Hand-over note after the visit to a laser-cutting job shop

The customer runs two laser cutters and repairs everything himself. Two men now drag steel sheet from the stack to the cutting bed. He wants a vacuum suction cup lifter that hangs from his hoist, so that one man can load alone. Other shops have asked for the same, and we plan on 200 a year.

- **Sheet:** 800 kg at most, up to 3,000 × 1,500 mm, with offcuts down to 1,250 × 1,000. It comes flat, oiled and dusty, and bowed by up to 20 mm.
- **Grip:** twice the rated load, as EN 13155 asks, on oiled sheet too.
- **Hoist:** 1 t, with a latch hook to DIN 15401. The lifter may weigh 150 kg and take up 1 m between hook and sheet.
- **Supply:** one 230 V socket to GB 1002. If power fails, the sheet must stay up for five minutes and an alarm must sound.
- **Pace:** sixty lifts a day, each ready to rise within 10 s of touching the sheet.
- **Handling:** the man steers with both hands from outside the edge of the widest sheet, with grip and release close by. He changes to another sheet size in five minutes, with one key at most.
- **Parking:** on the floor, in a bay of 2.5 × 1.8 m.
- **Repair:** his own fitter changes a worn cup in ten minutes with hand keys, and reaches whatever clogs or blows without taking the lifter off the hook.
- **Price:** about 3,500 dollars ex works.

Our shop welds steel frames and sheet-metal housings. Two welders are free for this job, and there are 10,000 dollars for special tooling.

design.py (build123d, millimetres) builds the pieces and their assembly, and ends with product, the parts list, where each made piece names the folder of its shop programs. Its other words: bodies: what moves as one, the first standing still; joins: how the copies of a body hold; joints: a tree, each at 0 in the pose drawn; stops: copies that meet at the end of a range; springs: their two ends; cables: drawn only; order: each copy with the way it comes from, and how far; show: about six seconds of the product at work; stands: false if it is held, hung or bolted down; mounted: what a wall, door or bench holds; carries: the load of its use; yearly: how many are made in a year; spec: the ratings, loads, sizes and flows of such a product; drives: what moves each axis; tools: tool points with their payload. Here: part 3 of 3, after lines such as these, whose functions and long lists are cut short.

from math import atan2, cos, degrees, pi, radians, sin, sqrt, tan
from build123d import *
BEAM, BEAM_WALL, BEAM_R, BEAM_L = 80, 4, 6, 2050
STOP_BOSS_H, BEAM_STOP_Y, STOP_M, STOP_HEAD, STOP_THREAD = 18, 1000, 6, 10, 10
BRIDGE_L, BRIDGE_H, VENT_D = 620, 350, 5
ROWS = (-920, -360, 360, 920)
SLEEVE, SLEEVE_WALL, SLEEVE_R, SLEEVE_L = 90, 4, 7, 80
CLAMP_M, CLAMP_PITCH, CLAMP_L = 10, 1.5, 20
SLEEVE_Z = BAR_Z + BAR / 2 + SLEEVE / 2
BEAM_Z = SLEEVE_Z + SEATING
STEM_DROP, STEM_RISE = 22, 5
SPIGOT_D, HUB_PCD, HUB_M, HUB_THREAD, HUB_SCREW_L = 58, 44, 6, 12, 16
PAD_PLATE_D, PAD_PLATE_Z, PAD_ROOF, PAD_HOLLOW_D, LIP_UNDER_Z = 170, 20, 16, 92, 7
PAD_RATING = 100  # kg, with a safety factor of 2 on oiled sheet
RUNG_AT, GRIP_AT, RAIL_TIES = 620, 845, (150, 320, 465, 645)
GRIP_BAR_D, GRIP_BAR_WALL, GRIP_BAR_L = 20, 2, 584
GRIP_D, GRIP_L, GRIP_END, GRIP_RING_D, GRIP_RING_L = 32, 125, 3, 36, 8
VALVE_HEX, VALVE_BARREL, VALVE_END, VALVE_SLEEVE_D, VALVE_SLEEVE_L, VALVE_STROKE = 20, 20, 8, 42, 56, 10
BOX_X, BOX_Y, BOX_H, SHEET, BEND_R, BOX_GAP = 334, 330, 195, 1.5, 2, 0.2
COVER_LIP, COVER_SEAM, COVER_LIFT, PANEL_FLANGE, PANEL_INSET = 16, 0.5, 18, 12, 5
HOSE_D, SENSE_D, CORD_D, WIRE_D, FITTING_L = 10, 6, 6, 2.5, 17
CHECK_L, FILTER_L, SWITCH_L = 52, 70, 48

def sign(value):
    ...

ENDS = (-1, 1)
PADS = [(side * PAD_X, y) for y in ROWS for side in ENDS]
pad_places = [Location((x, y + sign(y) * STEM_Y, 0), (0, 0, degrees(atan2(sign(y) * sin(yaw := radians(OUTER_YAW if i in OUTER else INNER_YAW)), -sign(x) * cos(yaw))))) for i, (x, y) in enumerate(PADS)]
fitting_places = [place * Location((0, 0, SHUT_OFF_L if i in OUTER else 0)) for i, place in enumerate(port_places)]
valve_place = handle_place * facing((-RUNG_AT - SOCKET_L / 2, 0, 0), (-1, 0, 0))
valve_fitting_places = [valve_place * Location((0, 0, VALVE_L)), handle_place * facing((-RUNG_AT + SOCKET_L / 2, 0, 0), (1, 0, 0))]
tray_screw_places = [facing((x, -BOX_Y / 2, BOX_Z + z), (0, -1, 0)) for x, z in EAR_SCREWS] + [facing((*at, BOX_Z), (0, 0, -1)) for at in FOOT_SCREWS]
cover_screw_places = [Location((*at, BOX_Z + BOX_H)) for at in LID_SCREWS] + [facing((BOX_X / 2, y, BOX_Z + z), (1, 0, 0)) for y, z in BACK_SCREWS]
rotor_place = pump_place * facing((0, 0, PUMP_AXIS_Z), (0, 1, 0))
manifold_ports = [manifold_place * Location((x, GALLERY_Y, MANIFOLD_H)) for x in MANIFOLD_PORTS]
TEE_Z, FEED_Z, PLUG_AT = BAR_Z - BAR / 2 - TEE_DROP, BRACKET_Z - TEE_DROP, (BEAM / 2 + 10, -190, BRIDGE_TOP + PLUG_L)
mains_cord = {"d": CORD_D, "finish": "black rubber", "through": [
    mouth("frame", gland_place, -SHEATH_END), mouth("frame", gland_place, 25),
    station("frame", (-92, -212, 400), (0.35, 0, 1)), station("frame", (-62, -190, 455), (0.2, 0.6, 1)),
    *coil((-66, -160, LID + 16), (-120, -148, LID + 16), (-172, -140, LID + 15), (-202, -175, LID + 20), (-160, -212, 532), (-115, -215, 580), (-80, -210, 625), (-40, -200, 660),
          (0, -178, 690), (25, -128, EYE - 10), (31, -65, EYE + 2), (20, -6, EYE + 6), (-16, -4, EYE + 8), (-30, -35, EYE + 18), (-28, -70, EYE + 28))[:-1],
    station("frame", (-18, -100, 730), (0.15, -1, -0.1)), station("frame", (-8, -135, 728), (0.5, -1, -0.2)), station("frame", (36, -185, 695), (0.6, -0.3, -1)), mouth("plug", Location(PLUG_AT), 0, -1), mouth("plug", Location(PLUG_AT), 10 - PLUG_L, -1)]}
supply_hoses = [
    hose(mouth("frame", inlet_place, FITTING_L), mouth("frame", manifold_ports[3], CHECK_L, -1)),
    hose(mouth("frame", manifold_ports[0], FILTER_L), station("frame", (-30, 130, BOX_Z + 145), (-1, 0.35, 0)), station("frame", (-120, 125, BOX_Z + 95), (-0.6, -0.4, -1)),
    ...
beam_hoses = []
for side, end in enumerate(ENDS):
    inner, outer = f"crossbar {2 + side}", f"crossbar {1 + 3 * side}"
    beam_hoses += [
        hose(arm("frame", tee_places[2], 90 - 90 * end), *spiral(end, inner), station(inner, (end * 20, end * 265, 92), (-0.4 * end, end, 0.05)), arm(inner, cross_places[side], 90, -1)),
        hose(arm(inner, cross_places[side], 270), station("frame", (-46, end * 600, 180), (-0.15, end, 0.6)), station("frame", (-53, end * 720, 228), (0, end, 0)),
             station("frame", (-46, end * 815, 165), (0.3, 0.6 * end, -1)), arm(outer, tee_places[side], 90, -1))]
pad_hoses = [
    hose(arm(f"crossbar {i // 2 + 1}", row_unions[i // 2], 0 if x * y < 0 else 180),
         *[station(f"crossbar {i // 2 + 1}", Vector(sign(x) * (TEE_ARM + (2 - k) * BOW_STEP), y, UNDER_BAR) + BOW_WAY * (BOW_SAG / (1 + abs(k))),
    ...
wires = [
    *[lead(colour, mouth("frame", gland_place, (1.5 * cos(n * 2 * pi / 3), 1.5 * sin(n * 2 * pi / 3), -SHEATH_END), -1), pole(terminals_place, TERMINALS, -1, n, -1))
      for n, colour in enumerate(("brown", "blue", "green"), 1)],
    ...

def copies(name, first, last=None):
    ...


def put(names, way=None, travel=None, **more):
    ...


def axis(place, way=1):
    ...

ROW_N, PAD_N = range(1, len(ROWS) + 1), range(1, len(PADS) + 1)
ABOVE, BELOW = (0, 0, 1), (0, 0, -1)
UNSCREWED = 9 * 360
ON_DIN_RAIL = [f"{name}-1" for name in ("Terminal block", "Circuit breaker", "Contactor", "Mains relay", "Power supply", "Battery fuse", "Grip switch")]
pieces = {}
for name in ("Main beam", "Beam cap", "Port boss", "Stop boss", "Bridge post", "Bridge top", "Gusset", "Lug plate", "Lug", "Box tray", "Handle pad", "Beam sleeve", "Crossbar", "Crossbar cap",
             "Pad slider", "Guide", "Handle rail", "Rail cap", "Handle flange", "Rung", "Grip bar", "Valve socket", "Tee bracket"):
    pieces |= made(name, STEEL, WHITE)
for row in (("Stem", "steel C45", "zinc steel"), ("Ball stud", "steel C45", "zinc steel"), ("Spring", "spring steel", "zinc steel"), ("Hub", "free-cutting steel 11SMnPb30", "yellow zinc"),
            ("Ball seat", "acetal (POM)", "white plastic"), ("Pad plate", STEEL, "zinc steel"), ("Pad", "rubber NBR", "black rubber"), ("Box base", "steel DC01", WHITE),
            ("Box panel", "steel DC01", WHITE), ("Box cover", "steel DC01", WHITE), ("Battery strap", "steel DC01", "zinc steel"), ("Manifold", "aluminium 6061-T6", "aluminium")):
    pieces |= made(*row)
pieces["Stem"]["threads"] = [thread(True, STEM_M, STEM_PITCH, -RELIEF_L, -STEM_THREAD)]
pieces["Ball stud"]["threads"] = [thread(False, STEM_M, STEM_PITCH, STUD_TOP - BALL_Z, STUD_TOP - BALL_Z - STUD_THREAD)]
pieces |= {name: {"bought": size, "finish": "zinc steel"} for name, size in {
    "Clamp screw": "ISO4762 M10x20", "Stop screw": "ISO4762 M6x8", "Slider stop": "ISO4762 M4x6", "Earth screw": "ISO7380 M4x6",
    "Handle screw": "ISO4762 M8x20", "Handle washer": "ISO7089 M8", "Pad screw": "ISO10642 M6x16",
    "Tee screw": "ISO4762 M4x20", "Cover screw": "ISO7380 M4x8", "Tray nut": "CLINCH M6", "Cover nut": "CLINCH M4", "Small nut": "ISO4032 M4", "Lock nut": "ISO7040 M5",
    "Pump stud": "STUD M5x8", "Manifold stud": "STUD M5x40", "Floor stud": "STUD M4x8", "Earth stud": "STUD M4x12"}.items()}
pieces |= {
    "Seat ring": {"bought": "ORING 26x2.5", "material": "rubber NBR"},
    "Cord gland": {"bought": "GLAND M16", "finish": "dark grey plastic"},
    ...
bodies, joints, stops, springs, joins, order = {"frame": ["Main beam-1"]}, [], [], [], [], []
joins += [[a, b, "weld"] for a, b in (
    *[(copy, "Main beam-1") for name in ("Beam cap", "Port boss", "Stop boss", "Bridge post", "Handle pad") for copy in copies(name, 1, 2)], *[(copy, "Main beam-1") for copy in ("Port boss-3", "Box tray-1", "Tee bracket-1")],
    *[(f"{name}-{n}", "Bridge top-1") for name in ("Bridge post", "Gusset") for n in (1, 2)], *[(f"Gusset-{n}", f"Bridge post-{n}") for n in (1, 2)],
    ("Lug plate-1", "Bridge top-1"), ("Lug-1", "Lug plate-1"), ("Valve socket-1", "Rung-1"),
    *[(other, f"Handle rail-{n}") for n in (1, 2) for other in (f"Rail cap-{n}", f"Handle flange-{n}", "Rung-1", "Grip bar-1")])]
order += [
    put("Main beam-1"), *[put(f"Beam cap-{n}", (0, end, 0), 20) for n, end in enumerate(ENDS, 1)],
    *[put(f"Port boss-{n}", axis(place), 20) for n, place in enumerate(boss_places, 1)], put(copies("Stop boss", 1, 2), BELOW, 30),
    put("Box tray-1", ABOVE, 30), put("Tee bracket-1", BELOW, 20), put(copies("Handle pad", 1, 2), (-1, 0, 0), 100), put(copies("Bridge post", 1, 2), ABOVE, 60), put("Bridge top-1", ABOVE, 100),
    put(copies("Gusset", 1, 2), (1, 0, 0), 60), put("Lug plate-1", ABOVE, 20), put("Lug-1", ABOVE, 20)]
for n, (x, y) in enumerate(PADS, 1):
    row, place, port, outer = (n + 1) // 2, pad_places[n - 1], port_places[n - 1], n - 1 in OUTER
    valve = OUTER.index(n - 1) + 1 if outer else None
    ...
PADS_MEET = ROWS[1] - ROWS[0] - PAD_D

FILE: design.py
for n, y in enumerate(ROWS, 1):
    outer, own = n in (1, len(ROWS)), (2 * n - 1, 2 * n)
    union = f"Hose tee-{1 + (y > 0)}" if outer else f"Hose cross-{1 + (y > 0)}"
    travel = [-PADS_MEET, BEAM_STOP_Y - (STOP_HEAD + SLEEVE_L) / 2 - abs(y)] if outer else [(BRIDGE_L + SLEEVE_L) / 2 - abs(y), PADS_MEET]
    bodies |= {f"crossbar {n}": [f"Crossbar-{n}", f"Beam sleeve-{n}", f"Weld nut-{len(PADS) + n}", union, f"Tee screw-{n}", *copies("Crossbar cap", *own), *copies("Crossbar tie", *own), *copies("Slider stop", 4 * n - 3, 4 * n)],
               f"knob {n}": [f"Star knob-{n}"]}
    joints[2 * n - 2:2 * n - 2] = [
        {"name": f"crossbar {n}", "type": "slide", "on": "frame", "moves": f"crossbar {n}", "at": [0, y, BEAM_Z], "axis": [0, sign(y), 0], "range": travel,
         "after": {f"knob {n}": 360}, "holds_by": [f"Star knob-{n}", "Main beam-1"]},
        {"name": f"knob {n}", "type": "screw", "on": f"crossbar {n}", "moves": f"knob {n}", "at": [0, y, SLEEVE_Z], "axis": [1, 0, 0], "pitch": CLAMP_PITCH, "range": [0, UNSCREWED], "comes_out": True}]
    stops.append({"joint": f"crossbar {n}", "at": travel[outer], "between": [f"Beam sleeve-{n}", f"Stop screw-{1 + (y > 0)}" if outer else f"Bridge post-{1 + (y > 0)}"]})
    joins += [[f"Beam sleeve-{n}", f"Crossbar-{n}", "weld"], [f"Weld nut-{len(PADS) + n}", f"Beam sleeve-{n}", "weld"]]
    order.append({"group": f"crossbar {n}", "steps": [
        put(f"Crossbar-{n}"), *[put(f"Crossbar cap-{k}", (end, 0, 0), 20) for k, end in zip(own, ENDS)], put(f"Beam sleeve-{n}", ABOVE, 20), put(f"Weld nut-{len(PADS) + n}", (1, 0, 0), 20),
        *[put(f"@slider {k}", (end, 0, 0), 130) for k, end in zip(own, ENDS)], put(copies("Clamp screw", *own), (0, -sign(y), 0), 30), put(copies("Slider stop", 4 * n - 3, 4 * n), BELOW, 15)]})

bodies |= {"valve": ["Valve sleeve-1"], "pump": ["Pump rotor-1"], "plug": ["Mains plug-1"]}
joints += [
    {"name": "valve", "type": "slide", "on": "frame", "moves": "valve", "at": list(valve_place.position), "axis": axis(valve_place, -1), "range": [0, VALVE_STROKE],
     "holds_by": ["Valve sleeve-1", "Slide valve-1"]},
    {"name": "pump", "type": "hinge", "on": "frame", "moves": "pump", "at": list(rotor_place.position), "axis": axis(rotor_place)},
    {"name": "plug", "type": "ball", "on": "frame", "moves": "plug", "at": PLUG_AT, "axis": ABOVE, "slack": True}]  # it dangles on its cord
joins.append(["Box panel-1", "Box base-1", "weld"])  # spot welds on the lip, TIG stitches up both corners, ground flush
joins += [*[[copy, "Box base-1", "press"] for copy in (*copies("Tray nut", 1, 4), *copies("Cover nut", 1, 6), *copies("Pump stud", 1, 4), *copies("Manifold stud", 1, 2), *copies("Floor stud", 1, 4), "Earth stud-1", "Earth stud-3")],
          ["Earth stud-2", "Box cover-1", "press"], ["Vacuum display-1", "Box panel-1", "snap"], ["Battery foam-1", "Battery strap-1", "glue"],
          *[[copy, "DIN rail-1", "snap"] for copy in ON_DIN_RAIL],
          *[[copy, "Grip bar-1", "press"] for copy in copies("Grip", 1, 2)], *[[copy, "Handle rail-1", "tie"] for copy in copies("Rail tie", 1, len(RAIL_TIES))]]
order += [
    *[put(f"@crossbar {n}", (0, sign(ROWS[n - 1]), 0), BEAM_L / 2 - abs(ROWS[n - 1]) + SLEEVE_L) for n in (2, 3, 1, 4)],
    put(copies("Stop screw", 1, 2), BELOW, 15), put(copies("Star knob", 1, 4), (1, 0, 0), 25),
    put("Blanking plug-1", (1, 0, 0), 15), put("Blanking plug-2", BELOW, 15), put("Hose fitting-9", (-1, 0, 0), 15),
    {"group": "manifold", "steps": [
        put("Manifold-1"), put("Blanking plug-3", (-1, 0, 0), 15), put(["Filter-1", "Pump switch-1", "Low vacuum switch-1"], ABOVE, 15), put(["Filter-2", "Check valve-1"], ABOVE, 15)]},
    {"group": "pump", "steps": [put(["Vacuum pump-1", "Pump rotor-1"]), put("Hose fitting-10", (0, 1, 0), 15)]},
    {"group": "cover", "steps": [
        put("Box cover-1"), put("Earth stud-2", (1, 0, 0), 20), put("Earth tag-2", (-1, 0, 0), 20), put("Small nut-6", (-1, 0, 0), 20), put("Box handle-1", ABOVE, 20), put(copies("Cover screw", 7, 8), BELOW, 20)]},
    {"group": "strap", "steps": [put("Battery strap-1"), put("Battery foam-1", BELOW, 60)]},
    {"group": "box", "steps": [
        put("Box base-1"), put("Box panel-1", (-1, 0, 0), 20), *[put(f"Tray nut-{n}", axis(place, -1), 10) for n, place in enumerate(tray_screw_places, 1)],
        *[put(f"Cover nut-{n}", axis(place, -1), 10) for n, place in enumerate(cover_screw_places, 1)],
        put([*copies("Pump stud", 1, 4), *copies("Manifold stud", 1, 2), *copies("Floor stud", 1, 4), "Earth stud-1"], BELOW, 45),
        put("Earth stud-3", ABOVE, 20), put("Earth tag-3", BELOW, 20), put("Small nut-7", BELOW, 20),
        put(["Bulkhead union-2", "Sense union-1"], BELOW, 25), put(["Union nut-2", "Sense union nut-1"], ABOVE, 25),
        put(["Safe lamp-1", "Alarm switch-1", "Buzzer-1", "Stop switch-1", "Vacuum display-1"], (-1, 0, 0), 50), put(copies("Panel nut", 1, 4), (1, 0, 0), 50),
        put(["Bulkhead union-1", "Cord gland-1"], (0, -1, 0), 25), put(["Union nut-1", "Gland nut-1"], (0, 1, 0), 25),
        put(["DIN rail-1", "Battery-1", "Earth tag-1", *copies("Pump mount", 1, 4)], ABOVE, 200), put("@strap", ABOVE, 200), put(copies("Small nut", 1, 5), ABOVE, 200),
        put("@manifold", ABOVE, 200), put("@pump", ABOVE, 200), put(copies("Lock nut", 1, 6), ABOVE, 200),
        put(ON_DIN_RAIL, ABOVE, 200)]},
    put("Earth tag-4", ABOVE, 15), put("Earth screw-1", ABOVE, 15),
    put("@box", path=[[0, 0, 20], [BOX_X, 0, 0]]), *[put(f"Tray screw-{n}", axis(place), 20) for n, place in enumerate(tray_screw_places, 1)],
    # For service the cover comes off this way, after six screws: filters, breaker, fuse and battery then lie open, and box, tubes and earth leads stay on.
    put("@cover", path=[[0, 0, COVER_LIFT], [BOX_X + 10, 0, 0]]), *[put(f"Cover screw-{n}", axis(place), 15) for n, place in enumerate(cover_screw_places, 1)],
    {"group": "handle", "steps": [
        put("Rung-1"), put("Valve socket-1", axis(valve_place), 40), *[put(f"Handle rail-{n}", (0, end, 0), 30) for n, end in enumerate(ENDS, 1)], put("Grip bar-1", (0, 1, 0), GRIP_BAR_L),
        put(copies("Rail cap", 1, 2), axis(valve_place), 20), put(copies("Handle flange", 1, 2), (1, 0, 0), 20),
        put(["Slide valve-1", "Valve sleeve-1"], axis(valve_place), 20), *[put(f"Valve fitting-{n}", axis(place), 15) for n, place in enumerate(valve_fitting_places, 1)],
        *[put([f"Grip-{n}", *copies("Grip ring", 2 * n - 1, 2 * n)], (0, end, 0), GRIP_L + 10) for n, end in enumerate(ENDS, 1)]]},
    put("@handle", (-1, 0, 0), 150), put(copies("Handle washer", 1, 4), (-1, 0, 0), 20), put(copies("Handle screw", 1, 4), (-1, 0, 0), 25),
    put([*copies("Hose tee", 1, 3), *copies("Hose cross", 1, 2), "Reducing tee-1"], BELOW, 40), put(copies("Tee screw", 1, 6), BELOW, 25), put("Mains plug-1", (1, 0, 0), 40),
    put([*copies("Crossbar tie", 1, 8), *copies("Rail tie", 1, 4)], in_place="tied")]


def air(inlet, outlet):
    return {"of": "air", "bar": 0.8, "in": list(inlet.position), "out": list(outlet.position), "bore": 5}


def every(name, numbers, value):
    return {f"{name} {n}": value for n in numbers}


product = {
    "name": "Eight-pad vacuum sheet lifter",
    "yearly": 200,
    "pieces": pieces,
    "bodies": bodies,
    "joins": joins,
    "joints": joints,
    "stops": stops,
    "springs": springs,
    "cables": [mains_cord, *supply_hoses, *beam_hoses, *pad_hoses, *wires],
    "order": order,
    "stands": False,  # at work it hangs from a hoist by its lug
    "mounted": ["Lug-1"],
    "drives": [{"joint": "pump", "by": ["Vacuum pump-1", "Pump rotor-1"], "rated": 0.8, "peak": 1.5, "speed": 8400}],  # the only motor; the other axes are set by hand or moved by the sheet
    "tools": [{"on": f"Pad-{n}", "at": list(place.position), "payload_kg": PAD_RATING} for n, place in enumerate(pad_places, 1)],
    "show": [
        {"move": every("knob", ROW_N, 360) | every("clamp", PAD_N, 360), "seconds": 0.5},
        {"move": every("crossbar", (1, 4), -200) | every("crossbar", (2, 3), 60) | every("slider", PAD_N, -170), "seconds": 1.3},
        {"move": every("crossbar", ROW_N, 0) | every("slider", PAD_N, 0), "seconds": 1.3},
        {"move": every("knob", ROW_N, 0) | every("clamp", PAD_N, 0), "seconds": 0.5},
        {"move": {"valve": VALVE_STROKE, "pump": 3360}, "seconds": 0.4},
        {"move": every("stem", PAD_N, -STEM_DROP), "seconds": 0.7},
        {"move": {f"pad {n}.tilt": 6 * sign(y) for n, (x, y) in enumerate(PADS, 1)}, "seconds": 0.5},
        {"move": every("stem", PAD_N, 0) | {f"pad {n}.tilt": 0 for n in PAD_N}, "seconds": 0.7},
        {"move": {"valve": 0}, "seconds": 0.4}],
    "carries": [{"on": [copy], "newtons": PAD_RATING * 9.81} for copy in copies("Pad plate", 1, len(PADS))],
    "spec": {"grams": 122000,
             "volts": 230, "watts": 220,
             "loads": [{"on": "Main beam-1", "newtons": len(PADS) * PAD_RATING * 9.81, "way": BELOW, "at": [0, 0, BEAM_Z]}, {"in": "Main beam-1", "bar": 0.8}],
             "flows": [air(pad_places[2] * Location((HUB_PCD / 2, 0, PAD_PLATE_Z + 2)), fitting_places[2] * Location((0, 0, FITTING_L - 2))),
                       air(manifold_ports[1] * Location((0, 0, FILTER_L - 2)), manifold_ports[0] * Location((0, 0, FILTER_L - 2)))]},
}
